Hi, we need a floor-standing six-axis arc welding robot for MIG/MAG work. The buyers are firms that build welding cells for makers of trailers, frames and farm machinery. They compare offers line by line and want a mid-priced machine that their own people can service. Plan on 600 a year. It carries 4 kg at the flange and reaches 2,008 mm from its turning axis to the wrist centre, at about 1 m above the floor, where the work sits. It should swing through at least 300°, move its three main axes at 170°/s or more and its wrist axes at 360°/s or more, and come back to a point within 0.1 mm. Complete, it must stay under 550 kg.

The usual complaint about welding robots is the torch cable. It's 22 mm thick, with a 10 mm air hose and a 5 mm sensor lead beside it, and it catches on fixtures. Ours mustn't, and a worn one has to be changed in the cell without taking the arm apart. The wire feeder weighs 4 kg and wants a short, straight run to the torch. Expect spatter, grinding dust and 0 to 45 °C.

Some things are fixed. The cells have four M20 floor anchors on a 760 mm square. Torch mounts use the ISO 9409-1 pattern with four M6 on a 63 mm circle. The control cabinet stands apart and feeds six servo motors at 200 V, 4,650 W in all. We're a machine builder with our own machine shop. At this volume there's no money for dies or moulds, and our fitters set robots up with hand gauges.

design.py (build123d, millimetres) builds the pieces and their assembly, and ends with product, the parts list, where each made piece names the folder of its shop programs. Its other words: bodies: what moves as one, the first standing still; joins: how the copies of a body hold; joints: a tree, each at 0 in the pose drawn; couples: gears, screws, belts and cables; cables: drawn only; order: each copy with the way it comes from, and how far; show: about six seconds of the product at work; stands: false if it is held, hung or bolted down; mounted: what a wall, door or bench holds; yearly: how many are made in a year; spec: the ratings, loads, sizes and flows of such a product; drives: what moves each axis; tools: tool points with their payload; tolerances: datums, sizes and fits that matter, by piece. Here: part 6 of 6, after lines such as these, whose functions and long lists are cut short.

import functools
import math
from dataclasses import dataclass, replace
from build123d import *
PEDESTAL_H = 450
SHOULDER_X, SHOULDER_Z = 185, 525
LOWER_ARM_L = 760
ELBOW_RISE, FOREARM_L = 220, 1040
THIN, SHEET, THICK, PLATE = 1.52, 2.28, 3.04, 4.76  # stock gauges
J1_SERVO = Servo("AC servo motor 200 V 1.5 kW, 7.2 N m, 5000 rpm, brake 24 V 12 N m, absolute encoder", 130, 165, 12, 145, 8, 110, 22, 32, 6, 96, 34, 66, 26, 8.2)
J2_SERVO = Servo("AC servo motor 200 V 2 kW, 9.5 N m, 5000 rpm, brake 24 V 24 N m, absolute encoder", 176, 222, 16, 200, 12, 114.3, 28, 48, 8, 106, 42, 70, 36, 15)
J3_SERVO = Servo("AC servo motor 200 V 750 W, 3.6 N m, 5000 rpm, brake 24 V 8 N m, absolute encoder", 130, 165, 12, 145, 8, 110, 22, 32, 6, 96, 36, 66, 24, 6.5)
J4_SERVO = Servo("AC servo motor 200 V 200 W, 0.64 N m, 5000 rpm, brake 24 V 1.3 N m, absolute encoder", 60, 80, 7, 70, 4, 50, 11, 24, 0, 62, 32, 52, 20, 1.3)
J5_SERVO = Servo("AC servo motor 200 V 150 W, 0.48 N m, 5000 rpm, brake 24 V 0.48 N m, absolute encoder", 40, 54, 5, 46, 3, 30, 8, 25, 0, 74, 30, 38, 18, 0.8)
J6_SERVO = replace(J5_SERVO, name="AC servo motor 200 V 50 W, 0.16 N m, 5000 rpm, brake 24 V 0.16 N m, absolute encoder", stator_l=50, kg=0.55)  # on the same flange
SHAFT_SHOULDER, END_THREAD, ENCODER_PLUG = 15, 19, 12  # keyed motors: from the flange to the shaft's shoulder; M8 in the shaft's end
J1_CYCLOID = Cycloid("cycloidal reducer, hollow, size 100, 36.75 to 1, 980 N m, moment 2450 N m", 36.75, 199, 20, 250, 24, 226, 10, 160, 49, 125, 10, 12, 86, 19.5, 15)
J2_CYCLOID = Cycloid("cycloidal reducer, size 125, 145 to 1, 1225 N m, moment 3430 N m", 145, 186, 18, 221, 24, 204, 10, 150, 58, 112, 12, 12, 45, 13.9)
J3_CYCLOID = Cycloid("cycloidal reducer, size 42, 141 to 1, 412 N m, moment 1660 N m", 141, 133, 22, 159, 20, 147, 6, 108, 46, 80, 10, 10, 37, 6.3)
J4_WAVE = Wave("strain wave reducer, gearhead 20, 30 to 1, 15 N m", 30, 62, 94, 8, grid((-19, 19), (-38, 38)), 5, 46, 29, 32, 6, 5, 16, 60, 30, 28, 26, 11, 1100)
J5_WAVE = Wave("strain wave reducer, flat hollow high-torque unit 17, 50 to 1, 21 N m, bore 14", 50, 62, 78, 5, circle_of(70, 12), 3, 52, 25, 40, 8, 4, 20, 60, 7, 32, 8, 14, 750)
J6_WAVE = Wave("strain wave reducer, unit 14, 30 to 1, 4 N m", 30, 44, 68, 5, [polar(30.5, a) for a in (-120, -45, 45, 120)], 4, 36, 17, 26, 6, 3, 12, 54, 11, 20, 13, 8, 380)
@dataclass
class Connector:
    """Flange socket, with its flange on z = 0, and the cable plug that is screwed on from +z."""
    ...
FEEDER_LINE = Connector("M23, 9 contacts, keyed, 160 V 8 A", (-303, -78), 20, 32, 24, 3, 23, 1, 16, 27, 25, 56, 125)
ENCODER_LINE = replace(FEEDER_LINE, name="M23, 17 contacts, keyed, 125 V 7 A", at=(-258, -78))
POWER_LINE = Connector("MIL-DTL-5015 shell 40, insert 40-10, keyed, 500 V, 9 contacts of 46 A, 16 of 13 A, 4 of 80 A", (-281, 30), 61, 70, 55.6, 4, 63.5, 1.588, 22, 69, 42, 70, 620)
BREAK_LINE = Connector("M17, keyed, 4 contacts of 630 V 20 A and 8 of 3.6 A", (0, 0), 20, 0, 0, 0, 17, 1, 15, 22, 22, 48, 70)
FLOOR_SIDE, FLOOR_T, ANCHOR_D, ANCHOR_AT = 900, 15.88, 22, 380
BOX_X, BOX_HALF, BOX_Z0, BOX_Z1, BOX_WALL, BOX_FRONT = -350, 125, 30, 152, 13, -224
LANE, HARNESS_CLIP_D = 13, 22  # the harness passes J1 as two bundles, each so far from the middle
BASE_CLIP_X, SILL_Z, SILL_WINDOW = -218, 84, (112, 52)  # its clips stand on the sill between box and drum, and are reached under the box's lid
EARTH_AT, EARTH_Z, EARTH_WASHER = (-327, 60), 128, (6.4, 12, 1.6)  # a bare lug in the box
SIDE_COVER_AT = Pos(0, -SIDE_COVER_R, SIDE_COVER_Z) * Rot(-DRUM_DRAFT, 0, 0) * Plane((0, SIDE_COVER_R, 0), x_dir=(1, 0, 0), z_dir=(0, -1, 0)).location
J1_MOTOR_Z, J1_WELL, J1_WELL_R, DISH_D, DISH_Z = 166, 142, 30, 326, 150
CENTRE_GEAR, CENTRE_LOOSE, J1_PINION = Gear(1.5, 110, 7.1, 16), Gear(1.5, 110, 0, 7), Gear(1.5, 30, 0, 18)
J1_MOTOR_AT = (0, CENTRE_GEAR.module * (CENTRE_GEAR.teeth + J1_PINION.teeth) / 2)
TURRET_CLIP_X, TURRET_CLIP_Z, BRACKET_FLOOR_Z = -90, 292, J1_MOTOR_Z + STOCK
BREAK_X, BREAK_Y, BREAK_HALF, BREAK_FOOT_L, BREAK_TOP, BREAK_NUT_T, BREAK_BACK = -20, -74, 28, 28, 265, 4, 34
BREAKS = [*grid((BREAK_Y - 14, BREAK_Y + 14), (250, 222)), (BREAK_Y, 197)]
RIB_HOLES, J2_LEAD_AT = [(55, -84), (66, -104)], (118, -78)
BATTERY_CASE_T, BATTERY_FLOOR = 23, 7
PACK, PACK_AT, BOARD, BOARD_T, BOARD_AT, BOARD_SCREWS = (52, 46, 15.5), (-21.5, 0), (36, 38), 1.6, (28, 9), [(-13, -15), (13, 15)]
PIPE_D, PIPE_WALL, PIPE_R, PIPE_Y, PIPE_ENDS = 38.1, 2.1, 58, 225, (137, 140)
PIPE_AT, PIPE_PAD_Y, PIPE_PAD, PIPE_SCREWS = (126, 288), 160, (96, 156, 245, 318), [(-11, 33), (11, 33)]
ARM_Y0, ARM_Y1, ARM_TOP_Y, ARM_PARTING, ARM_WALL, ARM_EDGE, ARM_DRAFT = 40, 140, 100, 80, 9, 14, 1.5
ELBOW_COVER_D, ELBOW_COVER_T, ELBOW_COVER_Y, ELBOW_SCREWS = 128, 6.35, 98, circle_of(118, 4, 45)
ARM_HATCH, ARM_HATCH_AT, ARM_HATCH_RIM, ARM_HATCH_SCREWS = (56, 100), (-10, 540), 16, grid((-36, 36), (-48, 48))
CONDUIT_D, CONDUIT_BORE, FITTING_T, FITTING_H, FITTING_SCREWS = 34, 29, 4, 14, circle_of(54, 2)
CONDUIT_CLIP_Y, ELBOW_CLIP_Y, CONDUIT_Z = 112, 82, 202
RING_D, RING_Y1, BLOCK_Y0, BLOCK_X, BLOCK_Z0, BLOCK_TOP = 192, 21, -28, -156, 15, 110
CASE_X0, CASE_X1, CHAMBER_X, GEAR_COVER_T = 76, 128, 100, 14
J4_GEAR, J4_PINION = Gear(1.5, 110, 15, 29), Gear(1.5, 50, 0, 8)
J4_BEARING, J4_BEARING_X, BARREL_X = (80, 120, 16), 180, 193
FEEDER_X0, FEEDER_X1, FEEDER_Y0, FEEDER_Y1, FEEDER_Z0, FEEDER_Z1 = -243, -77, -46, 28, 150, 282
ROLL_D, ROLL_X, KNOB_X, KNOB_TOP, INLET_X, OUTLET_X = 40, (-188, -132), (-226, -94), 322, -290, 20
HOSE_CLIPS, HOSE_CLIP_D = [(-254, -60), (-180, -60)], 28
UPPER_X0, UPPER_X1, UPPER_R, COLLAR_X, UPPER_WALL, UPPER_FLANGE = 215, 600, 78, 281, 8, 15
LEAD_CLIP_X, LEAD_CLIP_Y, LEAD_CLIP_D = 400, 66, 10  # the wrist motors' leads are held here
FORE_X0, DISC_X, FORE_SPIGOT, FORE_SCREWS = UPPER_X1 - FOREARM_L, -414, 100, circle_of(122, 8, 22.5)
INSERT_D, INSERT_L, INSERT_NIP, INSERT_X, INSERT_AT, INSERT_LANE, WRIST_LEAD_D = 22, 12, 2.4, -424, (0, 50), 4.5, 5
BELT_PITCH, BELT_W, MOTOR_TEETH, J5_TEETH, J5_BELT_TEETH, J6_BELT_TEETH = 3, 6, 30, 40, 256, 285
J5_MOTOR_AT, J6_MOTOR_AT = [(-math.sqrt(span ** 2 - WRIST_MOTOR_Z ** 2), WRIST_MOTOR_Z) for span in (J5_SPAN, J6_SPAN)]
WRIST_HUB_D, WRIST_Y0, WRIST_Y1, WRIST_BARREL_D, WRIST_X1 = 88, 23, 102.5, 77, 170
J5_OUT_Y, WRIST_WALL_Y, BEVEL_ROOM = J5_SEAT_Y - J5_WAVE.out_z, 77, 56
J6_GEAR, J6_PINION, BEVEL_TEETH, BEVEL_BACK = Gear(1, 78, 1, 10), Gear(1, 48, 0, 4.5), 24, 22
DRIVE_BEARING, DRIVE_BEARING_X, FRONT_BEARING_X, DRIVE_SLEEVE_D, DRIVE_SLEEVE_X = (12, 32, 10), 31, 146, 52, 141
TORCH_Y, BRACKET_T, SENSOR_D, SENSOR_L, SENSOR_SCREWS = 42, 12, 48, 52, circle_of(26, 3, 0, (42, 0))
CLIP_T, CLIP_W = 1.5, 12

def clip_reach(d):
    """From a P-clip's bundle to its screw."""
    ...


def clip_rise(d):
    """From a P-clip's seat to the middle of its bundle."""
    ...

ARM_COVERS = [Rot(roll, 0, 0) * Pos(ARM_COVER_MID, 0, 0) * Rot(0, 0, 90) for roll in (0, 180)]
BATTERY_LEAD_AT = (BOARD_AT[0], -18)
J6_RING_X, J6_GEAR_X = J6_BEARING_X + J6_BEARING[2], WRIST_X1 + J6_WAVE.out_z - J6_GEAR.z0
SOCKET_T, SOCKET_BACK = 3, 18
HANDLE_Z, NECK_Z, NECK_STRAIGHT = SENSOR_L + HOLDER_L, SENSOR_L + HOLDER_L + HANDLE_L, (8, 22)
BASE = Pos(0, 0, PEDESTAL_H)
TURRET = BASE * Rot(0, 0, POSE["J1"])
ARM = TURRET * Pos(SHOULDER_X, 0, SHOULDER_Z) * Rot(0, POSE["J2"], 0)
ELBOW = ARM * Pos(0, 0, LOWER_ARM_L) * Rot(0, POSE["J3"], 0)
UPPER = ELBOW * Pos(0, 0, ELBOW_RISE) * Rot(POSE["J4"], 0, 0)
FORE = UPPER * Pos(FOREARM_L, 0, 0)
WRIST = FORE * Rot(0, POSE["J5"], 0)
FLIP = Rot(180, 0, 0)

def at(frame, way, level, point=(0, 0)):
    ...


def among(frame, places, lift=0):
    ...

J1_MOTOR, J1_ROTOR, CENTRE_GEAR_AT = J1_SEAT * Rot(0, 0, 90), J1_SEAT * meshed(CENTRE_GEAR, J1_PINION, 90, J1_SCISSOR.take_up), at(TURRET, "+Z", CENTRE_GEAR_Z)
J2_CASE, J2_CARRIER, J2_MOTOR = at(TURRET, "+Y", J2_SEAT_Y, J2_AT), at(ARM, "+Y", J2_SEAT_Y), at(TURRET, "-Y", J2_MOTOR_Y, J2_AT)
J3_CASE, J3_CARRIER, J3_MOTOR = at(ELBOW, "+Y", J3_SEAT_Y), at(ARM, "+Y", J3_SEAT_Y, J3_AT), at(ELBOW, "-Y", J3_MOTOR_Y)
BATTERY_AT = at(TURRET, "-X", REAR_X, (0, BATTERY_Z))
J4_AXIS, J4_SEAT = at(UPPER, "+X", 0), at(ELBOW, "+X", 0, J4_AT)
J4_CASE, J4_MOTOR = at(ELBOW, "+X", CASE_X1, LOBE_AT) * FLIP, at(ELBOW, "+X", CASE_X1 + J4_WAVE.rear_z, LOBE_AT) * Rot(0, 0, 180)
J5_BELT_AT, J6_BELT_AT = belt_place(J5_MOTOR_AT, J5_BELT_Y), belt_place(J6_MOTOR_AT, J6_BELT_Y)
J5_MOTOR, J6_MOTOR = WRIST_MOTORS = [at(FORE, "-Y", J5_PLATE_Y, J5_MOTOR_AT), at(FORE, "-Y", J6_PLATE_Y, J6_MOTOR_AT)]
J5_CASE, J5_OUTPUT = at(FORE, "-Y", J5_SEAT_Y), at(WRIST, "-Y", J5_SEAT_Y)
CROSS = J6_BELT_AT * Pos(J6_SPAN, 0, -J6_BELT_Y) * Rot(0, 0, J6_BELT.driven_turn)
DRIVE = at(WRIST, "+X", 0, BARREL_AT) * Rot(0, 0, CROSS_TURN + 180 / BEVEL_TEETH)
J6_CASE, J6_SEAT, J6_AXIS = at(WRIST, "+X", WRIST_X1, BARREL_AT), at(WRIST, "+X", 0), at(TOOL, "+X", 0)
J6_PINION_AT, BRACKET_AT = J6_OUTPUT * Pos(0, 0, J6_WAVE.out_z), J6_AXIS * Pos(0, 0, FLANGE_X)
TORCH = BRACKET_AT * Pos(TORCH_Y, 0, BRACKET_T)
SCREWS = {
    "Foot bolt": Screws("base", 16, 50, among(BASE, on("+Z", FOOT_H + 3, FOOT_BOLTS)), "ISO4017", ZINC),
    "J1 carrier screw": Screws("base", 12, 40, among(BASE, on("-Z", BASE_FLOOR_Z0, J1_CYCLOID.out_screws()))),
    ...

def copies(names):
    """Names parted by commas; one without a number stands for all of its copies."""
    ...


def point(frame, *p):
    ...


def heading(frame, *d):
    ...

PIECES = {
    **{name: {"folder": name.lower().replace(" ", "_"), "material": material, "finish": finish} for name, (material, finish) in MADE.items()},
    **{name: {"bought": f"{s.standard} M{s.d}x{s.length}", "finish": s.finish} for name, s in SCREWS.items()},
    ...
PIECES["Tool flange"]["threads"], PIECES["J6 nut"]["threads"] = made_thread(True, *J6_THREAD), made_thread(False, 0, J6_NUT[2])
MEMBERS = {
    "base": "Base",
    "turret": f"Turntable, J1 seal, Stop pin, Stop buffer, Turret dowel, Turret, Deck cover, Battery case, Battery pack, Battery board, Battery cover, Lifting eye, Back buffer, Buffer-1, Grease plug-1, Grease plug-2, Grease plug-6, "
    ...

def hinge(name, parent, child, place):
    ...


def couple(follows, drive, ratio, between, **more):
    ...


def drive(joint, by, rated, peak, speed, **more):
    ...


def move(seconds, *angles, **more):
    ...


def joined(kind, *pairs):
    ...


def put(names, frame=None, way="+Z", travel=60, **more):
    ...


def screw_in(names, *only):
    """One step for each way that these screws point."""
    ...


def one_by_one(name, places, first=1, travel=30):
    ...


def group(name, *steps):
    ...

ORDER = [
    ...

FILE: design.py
    put("@shoulder cover", ARM, "+Y"), *screw_in("Shoulder cover screw"), put("@cable pipe", ARM, "+Y", 80), *screw_in("Pipe flange screw"), put("@harness cover", ARM, "+Y"), *screw_in("Harness cover screw"),
    put("Elbow cover", ARM, "+Y"), *screw_in("Elbow cover screw"), put("Conduit fitting", ARM, "+Y"), *screw_in("Arm fitting screw"),
    group("battery case", put("Battery case"), put("Battery board", BATTERY_AT), *screw_in("Board screw"), put("Battery pack", BATTERY_AT)),
    put("@battery case", BATTERY_AT), put("Battery cover", BATTERY_AT), *screw_in("Battery cover screw"),
    put("Side cover", BASE * SIDE_COVER_AT), *screw_in("Side cover screw"), put("Box lid", BASE, "-X", 100), *screw_in("Lid screw"), put("Feeder plug, Encoder plug, Power plug", BASE, "-Z"),
    *one_by_one("Arm cover", among(UPPER, ARM_COVERS)), *screw_in("Arm cover screw"), put("Belt cover", FORE, "+Y"), *screw_in("Belt cover screw"),
    group("shelf", put("Feeder shelf"), put("Shelf brace", ELBOW, "-Z"), put("Cable guard", ELBOW, "-X")),
    put("@shelf", ELBOW, "-Y", 150), *screw_in("Shelf screw with thread lock, Brace screw with thread lock"), put("Feeder frame, Feed roll, Feeder cover, Wire inlet, Wire outlet", ELBOW, travel=200),
    {"put": copies("Feeder screw with thread lock"), "path": [heading(ELBOW, 0, 0, -40), heading(ELBOW, 0, 300, 0)]},
    put("Hose clip", ELBOW, "-Y"), *screw_in("Hose clip screw"),
    group("torch", put("Shock sensor, Torch body, Torch neck, Gas nozzle"), put("Torch bracket", TORCH, "-Z"), *screw_in("Sensor screw")),
    put("Flange dowel", TORCH), put("@torch", TORCH), *screw_in("Bracket screw"),
]


def leg(body, frame, *stations):
    """Stations (x, y, z, dx, dy, dz) of a cable on one body."""
    return [[body, point(frame, *s[:3]), heading(frame, *Vector(*s[3:]).normalized())] for s in stations]


def run(body, frame, radius, *corners, aside=(0, 0, 0)):
    """Straight from corner to corner on one body, and round each with that radius, or with its own as a fourth number.
    Aside: where the cable lies at the start, from the middle of a bundle that goes this way."""
    points, aside = [Vector(*c[:3]) for c in corners], Vector(*aside)
    ways = [(b - a).normalized() for a, b in zip(points, points[1:])]
    stations = [(*(points[0] + aside), *ways[0])]
    for corner, here, before, after in zip(corners[1:], points[1:], ways, ways[1:]):
        angle = before.get_angle(after)
        back = (*corner, radius)[3] * math.tan(math.radians(angle / 2))
        stations.append((*(here - before * back + aside), *before))
        aside = aside.rotate(Axis((0, 0, 0), before.cross(after)), angle)
        stations.append((*(here + after * back + aside), *after))
    return leg(body, frame, *stations, (*(points[-1] + aside), *ways[-1]))


def cable(d, *legs, finish="black rubber"):
    stations = [station for part in legs for station in part]
    return {"d": d, "finish": finish, "through": [b for a, b in zip([None] + stations, stations) if not a or math.dist(a[1], b[1]) > 2]}


@dataclass
class Lead:
    """A cable of the harness: its socket, its bundle at J1 (1 ends in the turret, -1 goes on up the arm), its place in that bundle, and its break connector."""
    d: float
    socket: Connector
    bundle: int
    u: float
    v: float
    broken_at: tuple = ()

    @property
    def bend(self):
        return 3.1 * self.d

    def through_j1(self, *corners):
        """Through the clip on the box's sill, under the base's floor, up the tube, in a bow to the turret's clip, and on by these corners.
        Between the two clips it lies loose and twists along its whole length."""
        (x, pin), y, sill, low = self.socket.at, self.bundle * LANE, SILL_Z + clip_rise(HARNESS_CLIP_D), HARNESS_CLIP_D / 2 + 0.5
        pin, turn = (pin + y + self.u, 12) if self.socket is POWER_LINE else (pin, 19)
        clip, top, rear = (y + self.u, sill + self.v), (y + self.u, TURRET_CLIP_Z - self.v), TURRET_CLIP_X - CLIP_W / 2
        box = run("base", BASE, self.bend, (x - self.v, pin, SOCKET_Z), (x - self.v, pin, clip[1]), (BASE_CLIP_X - CLIP_W / 2 - turn, *clip), (BASE_CLIP_X, *clip))
        loose = run("base", BASE, HARNESS_R, (BASE_CLIP_X, y, sill), (DROP_X, y, sill), (DROP_X, y, low), (0, y, low), (0, y, low + HARNESS_R), aside=(0, self.u, self.v))
        return box + loose + run("turret", TURRET, self.bend, (rear + CLIP_W, *top), (self.turret_turn, *top), *corners)

    @property
    def turret_turn(self):
        """Where it turns off behind the turret's clip."""
        return TURRET_CLIP_X - CLIP_W / 2 - self.bend - 3

    def doubled_back(self, x, y, z):
        """From the base's socket to a plug in the turret that faces the rear."""
        return self.through_j1((self.turret_turn, y, z), (x, y, z))

    def to_elbow(self, *corners):
        """From its break socket through the pipe to the J2 axis, up the lower arm, out on the J3 axis, through the conduit and the gear cover's clips, and on by these corners."""
        (x, z), hatch, clip_y = PIPE_AT, ARM_HATCH_AT, ARM_Y1 - clip_rise(HARNESS_CLIP_D)
        gather = run("turret", TURRET, self.bend, (BREAK_X + THICK + BREAK_BACK, *self.broken_at), (70, *self.broken_at), (x - self.v, 40, z - self.u), (x - self.v, 110, z - self.u))
        pipe = run("turret", TURRET, PIPE_R, (x, 110, z), (x, PIPE_Y, z), (SHOULDER_X, PIPE_Y, SHOULDER_Z), (SHOULDER_X, PIPE_Y - PIPE_R, SHOULDER_Z), aside=(-self.v, 0, -self.u))[:-2]  # from the last bend on it twists
        arm = run("lower arm", ARM, HARNESS_R, (0, HUB_Y + HARNESS_R, 0), (0, HUB_Y, 0), (hatch[0], HUB_Y, hatch[1] - 100), (hatch[0], clip_y, hatch[1] - 25), (hatch[0], clip_y, hatch[1] + 25),
                  (0, WINDOW_Y, LOWER_ARM_L - 90), (0, WINDOW_Y, LOWER_ARM_L), (0, FITTING_Y, LOWER_ARM_L), aside=(self.u, 0, self.v))
        arch = conduit(FITTING_Y - 1, (self.u, 0, -self.v))
        start = (ELBOW.inverse() * Pos(*arch[-1][1])).position + Vector(clip_rise(CONDUIT_D) - clip_rise(HARNESS_CLIP_D), ELBOW_CLIP_Y + CLIP_W / 2 - FITTING_Y + 1, 0)
        return gather + pipe + arm + arch + run("elbow", ELBOW, self.bend, tuple(start), tuple(start - Vector(0, corners[0], 0)), *corners[1:])


def conduit(end_y, aside=(0, 0, 0)):
    """From the top of its arch to the gear cover."""
    x = CASE_X0 - GEAR_COVER_T - clip_rise(CONDUIT_D)
    r = math.hypot(x, CONDUIT_Z) / 2
    return run("elbow", ELBOW, r, (0, FITTING_Y, 0), (0, FITTING_Y + r, 0), (x, FITTING_Y + r, CONDUIT_Z), (x, end_y, CONDUIT_Z), aside=aside)[2:]


def plug_of(body, motor, m, side):
    """Into one side of a motor's plug."""
    high, wide, level = m.plug
    return leg(body, motor, (-(m.side + high) / 2, side * wide / 2, level, 0, -side, 0))


def encoder_lead(body, motor, m):
    x = -m.side / 2 - m.plug[0] / 2
    return cable(4, leg(body, motor, (x, 0, m.plug[2] + m.plug[1] / 2, 0, 0, 1), (x, 0, m.back - 8, 0, 0, 1), (-m.encoder_d / 2 - ENCODER_PLUG, 0, m.back + 11, 1, 0, 0)))


def to_wrist_motor(k, lead):
    (x, z), m, u = (J5_MOTOR_AT, J6_MOTOR_AT)[k], (J5_SERVO, J6_SERVO)[k], lead.d * (k - 0.5)
    (high, wide, level), clip = m.plug, (LEAD_CLIP_Y - clip_rise(LEAD_CLIP_D), clip_reach(LEAD_CLIP_D) + u)
    lane, plug, rise = INSERT_LANE * (1 - 2 * k), x - (m.side + high) / 2, INSERT_AT[1]
    inside = [(plug, lane, rise)] if k == 0 else [(plug + 34, lane, rise), (plug + 34, -38, z), (plug, -38, z + 10)]  # the nearer motor's lead makes a loop
    return (lead.to_elbow(20, (12, 44, 208 + 2 * u), (28, 18, ELBOW_RISE + 8 + u), (62, 18, ELBOW_RISE + 8 + u))
            + run("forearm", UPPER, 40, (230, 20, u), (260, 20, u), (LEAD_CLIP_X - 30, *clip), (LEAD_CLIP_X + 30, *clip), (UPPER_X1 - 50, lane, rise - 8), (UPPER_X1 - 8, lane, rise - 8))
            + run("forearm", FORE, lead.bend, (INSERT_X, lane, rise), *inside, (plug, 30, z), (plug, 40, z))
            + leg("forearm", WRIST_MOTORS[k], (plug - x, 0, level + wide / 2, 0, 0, -1)))


def to_cabinet(c, d, finish):
    (x, y), z, floor = c.at, BOX_Z0 - THICK - c.plug_l, FLOOR_T + d / 2 - PEDESTAL_H
    return cable(d, run("base", BASE, 3.5 * d, (x, y, z), (x, y, z - 3 * d), (x + 10, y + 150, z - 3 * d - 60), (x + 80, y + 330, floor), (x + 60, 560, floor)), finish=finish)


def over_shelf(u, v):
    """Out of the grey sleeve and through the clips on the shelf, at u, v from their middle."""
    y, z = HOSE_Y + u, HOSE_Z + v
    return leg("elbow", ELBOW, (-400 - v / 2, y, z - 38, 0.7, 0, 0.7), (-312, y, z + 12, 1, 0, 0), *[(x, y, z, 1, 0, 0) for x, _ in HOSE_CLIPS])


def past_j5(u=0, v=0):
    """Along the open side of the forearm and round the wrist to the J6 bore, at u, v from the middle of the jacket."""
    return (leg("forearm", FORE, (DISC_X + 4, u, v, 1, 0, 0), (-260, u - 6, v - 10, 1, 0, 0), (-80, u - 2, v + 14, 1, 0, 0.2))
            + leg("wrist", WRIST, (70, u - 2, v + 18, 1, 0, -0.25), (WRIST_X1, u - 2, v, 1, 0, 0)))


SOCKET_Z, DROP_X, HUB_Y, WINDOW_Y, HARNESS_R = BOX_Z0 - THICK + SOCKET_BACK, -156, 104, 81, 37  # the harness's way, and the radius of its bends
FITTING_Y = ELBOW_COVER_Y + ELBOW_COVER_T + FITTING_H
J1_LEAD, J2_LEAD, ENCODER_TRUNK = Lead(11, POWER_LINE, 1, 3.9, -3.9), Lead(11, POWER_LINE, 1, -3.9, 3.9), Lead(7, ENCODER_LINE, 1, 5.2, 5.2)
J3_LEAD, J4_LEAD, FEEDER_LEAD = Lead(12, POWER_LINE, -1, 4.8, 0, BREAKS[0]), Lead(6, POWER_LINE, -1, -3.5, -3.6, BREAKS[1]), Lead(5, FEEDER_LINE, -1, 0.5, -8, BREAKS[4])
WRIST_LEADS = Lead(WRIST_LEAD_D, POWER_LINE, -1, -8.2, 0, BREAKS[2]), Lead(WRIST_LEAD_D, POWER_LINE, -1, -4.6, 5, BREAKS[3])
J1_PLUG_AT = (-J1_SERVO.plug[1] / 2, J1_MOTOR_AT[1] - (J1_SERVO.side + J1_SERVO.plug[0]) / 2, J1_MOTOR_Z + J1_SERVO.plug[2])  # the middle of its rear face
HOSE_Y, HOSE_Z = HOSE_CLIPS[0][1], BLOCK_TOP + PLATE + CLIP_T + HOSE_CLIP_D / 2
SLEEVE, RED = "#8b8f94 plastic", "#a81e2c plastic"

# Supply, from the controller's cabinet, which stands apart and holds the six drivers with their fuses, the brake supply and the two-channel stop circuit:
#   200 V three-phase from each driver, by the power socket: J1 9 A (27 A peak), J2 12 A (36) and J3 5 A (15) on its nine 46 A contacts;
#   J4 1.6 A (4.8), J5 1.5 A (4.5) and J6 0.6 A (1.8) on nine of its 13 A contacts.
#   24 V 3 A for the six brakes, one output each and a common return, on the other seven; earth on an 80 A contact, to the earth screw and each motor's frame.
#   5 V 1 A and a serial pair for each encoder, by the encoder socket: 15 contacts with the screen. Their trunk takes J1's cores and the backup line to the J1 motor's plug.
#   From the box on, brake, earth and the other encoders' screened cores run in the sleeve of their motor's cable, which is drawn as one cable
#   3.6 V 0.4 mA from the battery pack, through the board's fuse and diode, to the encoders' backup line, at the J1 motor's plug.
#   The leads of J3 to J6 and of the feeder each pass a break connector in the turret, keyed to fit no other. All are torsion-rated robot cable.
#   42 V 3 A and an encoder pair for the wire feeder, by the feeder socket. No plug fits another's socket.
#   The grey sleeve brings welding current, 350 A, and gas to the feeder's outlet; the coaxial cable takes them and the wire to the torch.
#   It also holds the air hose and the lead from the shock sensor's contact to the stop input, which both run on through the arm.
CABLES = [
    cable(J1_LEAD.d, J1_LEAD.doubled_back(*J1_PLUG_AT)),
    cable(J2_LEAD.d, J2_LEAD.through_j1((J2_LEAD.turret_turn, -10, 186), (-60, -114, 186), (60, -114, 186), (*J2_LEAD_AT, 186), (*J2_LEAD_AT, 430), (88, -103, 467), (88, -103, 505))[:-1], plug_of("turret", J2_MOTOR, J2_SERVO, -1)),
    cable(ENCODER_TRUNK.d, ENCODER_TRUNK.doubled_back(*J1_PLUG_AT[:2], J1_PLUG_AT[2] + 10)),
    *[cable(lead.d, lead.doubled_back(BREAK_X - BREAK_LINE.plug_l, *lead.broken_at)) for lead in (J3_LEAD, J4_LEAD, *WRIST_LEADS, FEEDER_LEAD)],
    cable(J3_LEAD.d, J3_LEAD.to_elbow(24, (44, 8, 152), (-20, -34, 134), (-50, -64, 108), (-130, -100, 66), (-130, -109.5, 0), (-85, -109.5, 0))),
    cable(J4_LEAD.d, J4_LEAD.to_elbow(32, (46, 100, 296), (196.4, 156, 280), (196.4, 156, 240)), plug_of("elbow", J4_MOTOR, J4_SERVO, -1)),
    *[cable(lead.d, to_wrist_motor(k, lead)) for k, lead in enumerate(WRIST_LEADS)],
    cable(FEEDER_LEAD.d, FEEDER_LEAD.to_elbow(28, (30, 26, 162), (-40, 26, 122)),
          leg("elbow", ELBOW, (-112, 26, 48, -0.5, 0, -1), (-160, 26, 14, -1, 0, 0), (-214, 26, 70, -0.3, 0, 1), (-268, 26, 170, -0.1, 0, 1), (-280, 24, 298, 0, 0, 1), (FEEDER_X0 - 14, 22, 318, 1, 0, 0))),
    cable(CONDUIT_D, leg("lower arm", ARM, (0, FITTING_Y, LOWER_ARM_L, 0, 1, 0)), conduit(CONDUIT_CLIP_Y - CLIP_W / 2), finish="#4a4d52 plastic"),
    encoder_lead("turret", J1_MOTOR, J1_SERVO), encoder_lead("turret", J2_MOTOR, J2_SERVO), encoder_lead("elbow", J3_MOTOR, J3_SERVO),
    cable(3, leg("turret", BATTERY_AT, (BOARD_AT[0], BOARD_AT[1] - 9, BATTERY_FLOOR + BOARD_T, 0, -0.2, 1), (*BATTERY_LEAD_AT, BATTERY_FLOOR + BOARD_T, 0, -0.2, -1), (BOARD_AT[0], -12, -50, 0, 0.2, -1)),
          leg("turret", TURRET, (-125, 46, 254, 1, 0, -0.1), (*J1_PLUG_AT[:2], J1_PLUG_AT[2] + 17, 1, 0, 0))),
    cable(4, leg("base", BASE, (POWER_LINE.at[0] - 14, POWER_LINE.at[1] + 14, SOCKET_Z, 0, 0, 1), (-292, 52, 108, -0.2, 0.2, 1), (EARTH_AT[0] + 5, EARTH_AT[1], EARTH_Z + 4, -1, 0, 0)), finish="#9bb32a plastic"),
    *[cable(1.6, leg("turret", BATTERY_AT, (PACK_AT[0] + PACK[0] / 2, v - 2, 17, 1, 0, 0), (BOARD_AT[0] - 10, v, BATTERY_FLOOR + BOARD_T, 0.3, 0, -1)), finish=f"{colour} plastic") for v, colour in ((10.25, "red"), (7.75, "black"))],
    to_cabinet(FEEDER_LINE, 12, "#1f4a30 plastic"), to_cabinet(ENCODER_LINE, 12, "black rubber"), to_cabinet(POWER_LINE, 22, "black rubber"),
    cable(20, leg("elbow", ELBOW, (INLET_X, 0, ELBOW_RISE, -1, 0, 0), (-440, 0, 184, -0.75, 0, -0.66), (-620, 0, -70, -0.5, 0, -0.87)), leg("base", BASE, (-900, -560, 10 - PEDESTAL_H, -0.8, -0.6, 0))),
    cable(44, leg("elbow", ELBOW, (-396, HOSE_Y, HOSE_Z - 34, -0.7, 0, -0.7), (-620, -30, -112, -0.7, 0.1, -0.7)), leg("base", BASE, (-860, -620, 22 - PEDESTAL_H, -0.8, -0.6, 0)), finish=SLEEVE),
    cable(17, over_shelf(0, -5.4), leg("elbow", ELBOW, (-110, HOSE_Y, HOSE_Z - 5, 1, 0, 0), (-45, -18, ELBOW_RISE - 30, 0, 0.2, 1))),  # welding current: H01N2-D, 70 mm2
    cable(6, over_shelf(8.6, 4), leg("elbow", ELBOW, (-112, -54, HOSE_Z + 6, 1, 0, 0), (-66, -37, 170, 0.1, 0.5, 1), (-66, -12, ELBOW_RISE - 13, 0, 0.7, 0.7)), finish=RED),  # gas
    cable(10, over_shelf(0, 8.8), leg("elbow", ELBOW, (-70, -66, HOSE_Z + 13, 1, 0, 0.2), (62, -19, ELBOW_RISE + 4, 1, 0.1, 0.1)), leg("forearm", UPPER, (230, -4, 17, 1, 0, 0)), past_j5(0, 12.5),
          leg("flange", TORCH, (-TORCH_Y - 5, 11.5, 4, 0, 0, 1), (-SENSOR_D / 2, 12, SENSOR_L + 12, 0.7, 0, 0.7)), finish=RED),  # air, to blow the nozzle clean
    cable(5, over_shelf(-8.6, 4), leg("elbow", ELBOW, (-60, -74, HOSE_Z, 1, 0, 0.1), (62, -13, ELBOW_RISE - 13, 1, 0.1, 0.1)), leg("forearm", UPPER, (230, -17, 0, 1, 0, 0), (420, 2, -22, 1, 0.1, 0)), past_j5(12.5, 4),
          leg("flange", TORCH, (7 - TORCH_Y, 5, 0, 0, 0, 1), (-SENSOR_D / 2, 2, 22, 0.8, 0, 0.6))),  # shock sensor
    cable(22, leg("elbow", ELBOW, (OUTLET_X, 0, ELBOW_RISE, 1, 0, 0)), leg("forearm", UPPER, (230, 0, 0, 1, 0, 0)), past_j5(0, -4),
          leg("flange", TORCH, (-TORCH_Y - 5, -5, 4, 0, 0, 1), (-31.5, 0, HANDLE_Z - 26, 0.57, 0, 0.82))),  # coaxial torch cable
    cable(40, past_j5(), finish="#5c5a5c plastic"),  # its jacket
]

product = {
    "name": "Six-axis arc welding robot",
    "yearly": 600,
    "pieces": PIECES,
    "bodies": {body: copies(", ".join([names, *[name for name, s in SCREWS.items() if s.body == body]])) for body, names in MEMBERS.items()},
    "joins": [
        *joined("weld", ("Column, Gusset", "Floor plate"), ("Column, Gusset", "Top plate"), ("Gusset", "Column"), ("Shelf brace, Cable guard", "Feeder shelf"), ("Pipe flange", "Cable pipe")),
        *joined("press", ("J1 seal", "Turntable"), ("J4 front seal", "J4 retainer"), ("J4 rear seal", "Gear cover"), ("Turret dowel", "Turntable"), ("J6 dowel", "J6 housing"), ("Flange dowel, Cable bush", "Tool flange"),
                ("J4 bearing inner ring", "J4 shaft"), ("J6 bearing inner ring", "Tool flange"), ("J6 seal", "J6 housing"), ("Stop buffer", "Stop pin"),
                ("Foot dowel", "Top plate"), ("Stop dowel", "Base"), ("J4 gear dowel, Arm dowel-1", "J4 shaft"), ("Arm dowel-2", "Forearm"), ("Wrist dowel", "Wrist"),
                ("Tube bush", "Cable tube"), ("Pipe bush", "Cable pipe"), ("Shoulder bush", "Shoulder cover"), ("Lead insert", "Forearm"),
                ("Cross bearing inner ring, Pulley bearing inner ring", "Cross shaft"), ("Cross bearing outer ring, Drive bearing outer ring-1", "Wrist"), ("Pulley bearing outer ring", "J5 pulley"), ("Drive bearing inner ring", "Drive shaft")),
    ],
    "tolerances": {"together": [["Base", "Stop block"]]},  # with the block screwed on, a reamer goes through both before the dowels are driven in
    "joints": [
        hinge("J1", "base", "turret", TURRET),
        hinge("J2", "turret", "lower arm", J2_CASE),
        hinge("J3", "lower arm", "elbow", J3_CASE),
        hinge("J4", "elbow", "forearm", J4_SEAT * Pos(0, 0, J4_BEARING_X)),
        hinge("J5", "forearm", "wrist", at(FORE, "+Y", 0)),
        hinge("J6", "wrist", "flange", J6_SEAT * Pos(0, 0, J6_GEAR_X)),
        hinge("J1 input", "turret", "J1 input", CENTRE_GEAR_AT),
        hinge("J1 rotor", "turret", "J1 rotor", J1_MOTOR),
        hinge("J2 rotor", "turret", "J2 rotor", J2_MOTOR * FLIP),
        hinge("J3 rotor", "elbow", "J3 rotor", J3_MOTOR * FLIP),
        hinge("J4 pinion", "elbow", "J4 pinion", J4_CASE * FLIP),
        hinge("J4 rotor", "elbow", "J4 rotor", J4_MOTOR),
        hinge("J5 input", "forearm", "J5 input", J5_CASE * FLIP),
        hinge("J5 rotor", "forearm", "J5 rotor", J5_BELT_AT),
        hinge("J6 pinion", "wrist", "J6 pinion", J6_CASE),
        hinge("drive shaft", "wrist", "drive shaft", DRIVE * Pos(0, 0, DRIVE_BEARING_X)),
        hinge("cross shaft", "wrist", "cross shaft", CROSS * Pos(0, 0, J5_OUT_Y)),
        hinge("J6 rotor", "forearm", "J6 rotor", J6_BELT_AT),
    ],
    "couples": [
        couple("J1 input", "J1", -J1_CYCLOID.ratio, "J1 reducer input, J1 reducer case", unit=True),
        couple("J1 rotor", "J1 input", -CENTRE_GEAR.teeth / J1_PINION.teeth, "J1 pinion, Centre gear"),
        couple("J2 rotor", "J2", J2_CYCLOID.ratio, "J2 reducer input, J2 reducer carrier", unit=True),
        couple("J3 rotor", "J3", -J3_CYCLOID.ratio, "J3 reducer input, J3 reducer case", unit=True),
        couple("J4 pinion", "J4", -J4_GEAR.teeth / J4_PINION.teeth, "J4 pinion, J4 gear"),
        couple("J4 rotor", "J4 pinion", -J4_WAVE.ratio, "J4 wave generator, J4 reducer output", unit=True),
        couple("J5 input", "J5", -J5_WAVE.ratio, "J5 wave generator, J5 reducer output", unit=True),
        couple("J5 rotor", "J5 input", J5_TEETH / MOTOR_TEETH, "Pulley-1, J5 pulley", belt="J5 belt-1"),
        couple("J6 pinion", "J6", -J6_GEAR.teeth / J6_PINION.teeth, "J6 pinion, J6 gear"),
        couple("drive shaft", "J6 pinion", -J6_WAVE.ratio, "J6 wave generator, J6 reducer output", unit=True),
        couple("cross shaft", "drive shaft", 1, "Mitre gear-1, Mitre gear-2"),
        couple("J6 rotor", "cross shaft", 1, "Pulley-2, Pulley-3", belt="J6 belt-1"),  # this motor also turns once with each turn of J5
    ],
    "drives": [
        drive("J1", "J1 motor stator, J1 motor rotor", 770, 2300, 195),
        drive("J2", "J2 motor stator, J2 motor rotor", 1100, 3000, 200),
        drive("J3", "J3 motor stator, J3 motor rotor", 400, 1000, 200),
        drive("J4", "J4 motor stator, J4 motor rotor", 32, 59, 420),
        drive("J5", "J5 motor stator, J5 motor rotor", 21, 44, 420),
        drive("J6", "J6 motor stator, J6 motor rotor", 5.4, 14, 600, **{"with": "J5"}),
    ],
    "tools": [{"on": "Tool flange-1", "at": point(BRACKET_AT), "payload_kg": 4}],
    "cables": CABLES,
    "order": ORDER,  # the harness is threaded before the covers go on, and the grease rooms are filled last; neither has a step
    "show": [
        move(1.3, -52, 38, -13, -74, -21, -108),
        move(0.8, -40, 36, -10, -71, -19, -98, steady=True),
        move(0.8, -28, 38, -13, -69, -15, -89, steady=True),
        move(0.8, -15, 30, -6, -55, -32, -100),
        move(1.4, -15, 30, -6, -55, -32, 110, steady=True),
        move(1.2, 0, 0, 0, 0, 0, 0),
    ],
    "stands": False,
    "mounted": ["Floor plate-1"],  # by four M20 floor anchors, which belong to the building and aren't drawn
    "spec": {"grams": 477000, "volts": 200, "watts": 4650, "celsius": [0, 45]},  # the arm's 280 kg, with about 188 kg of pedestal and 9 kg of feeder, shelf and torch
}
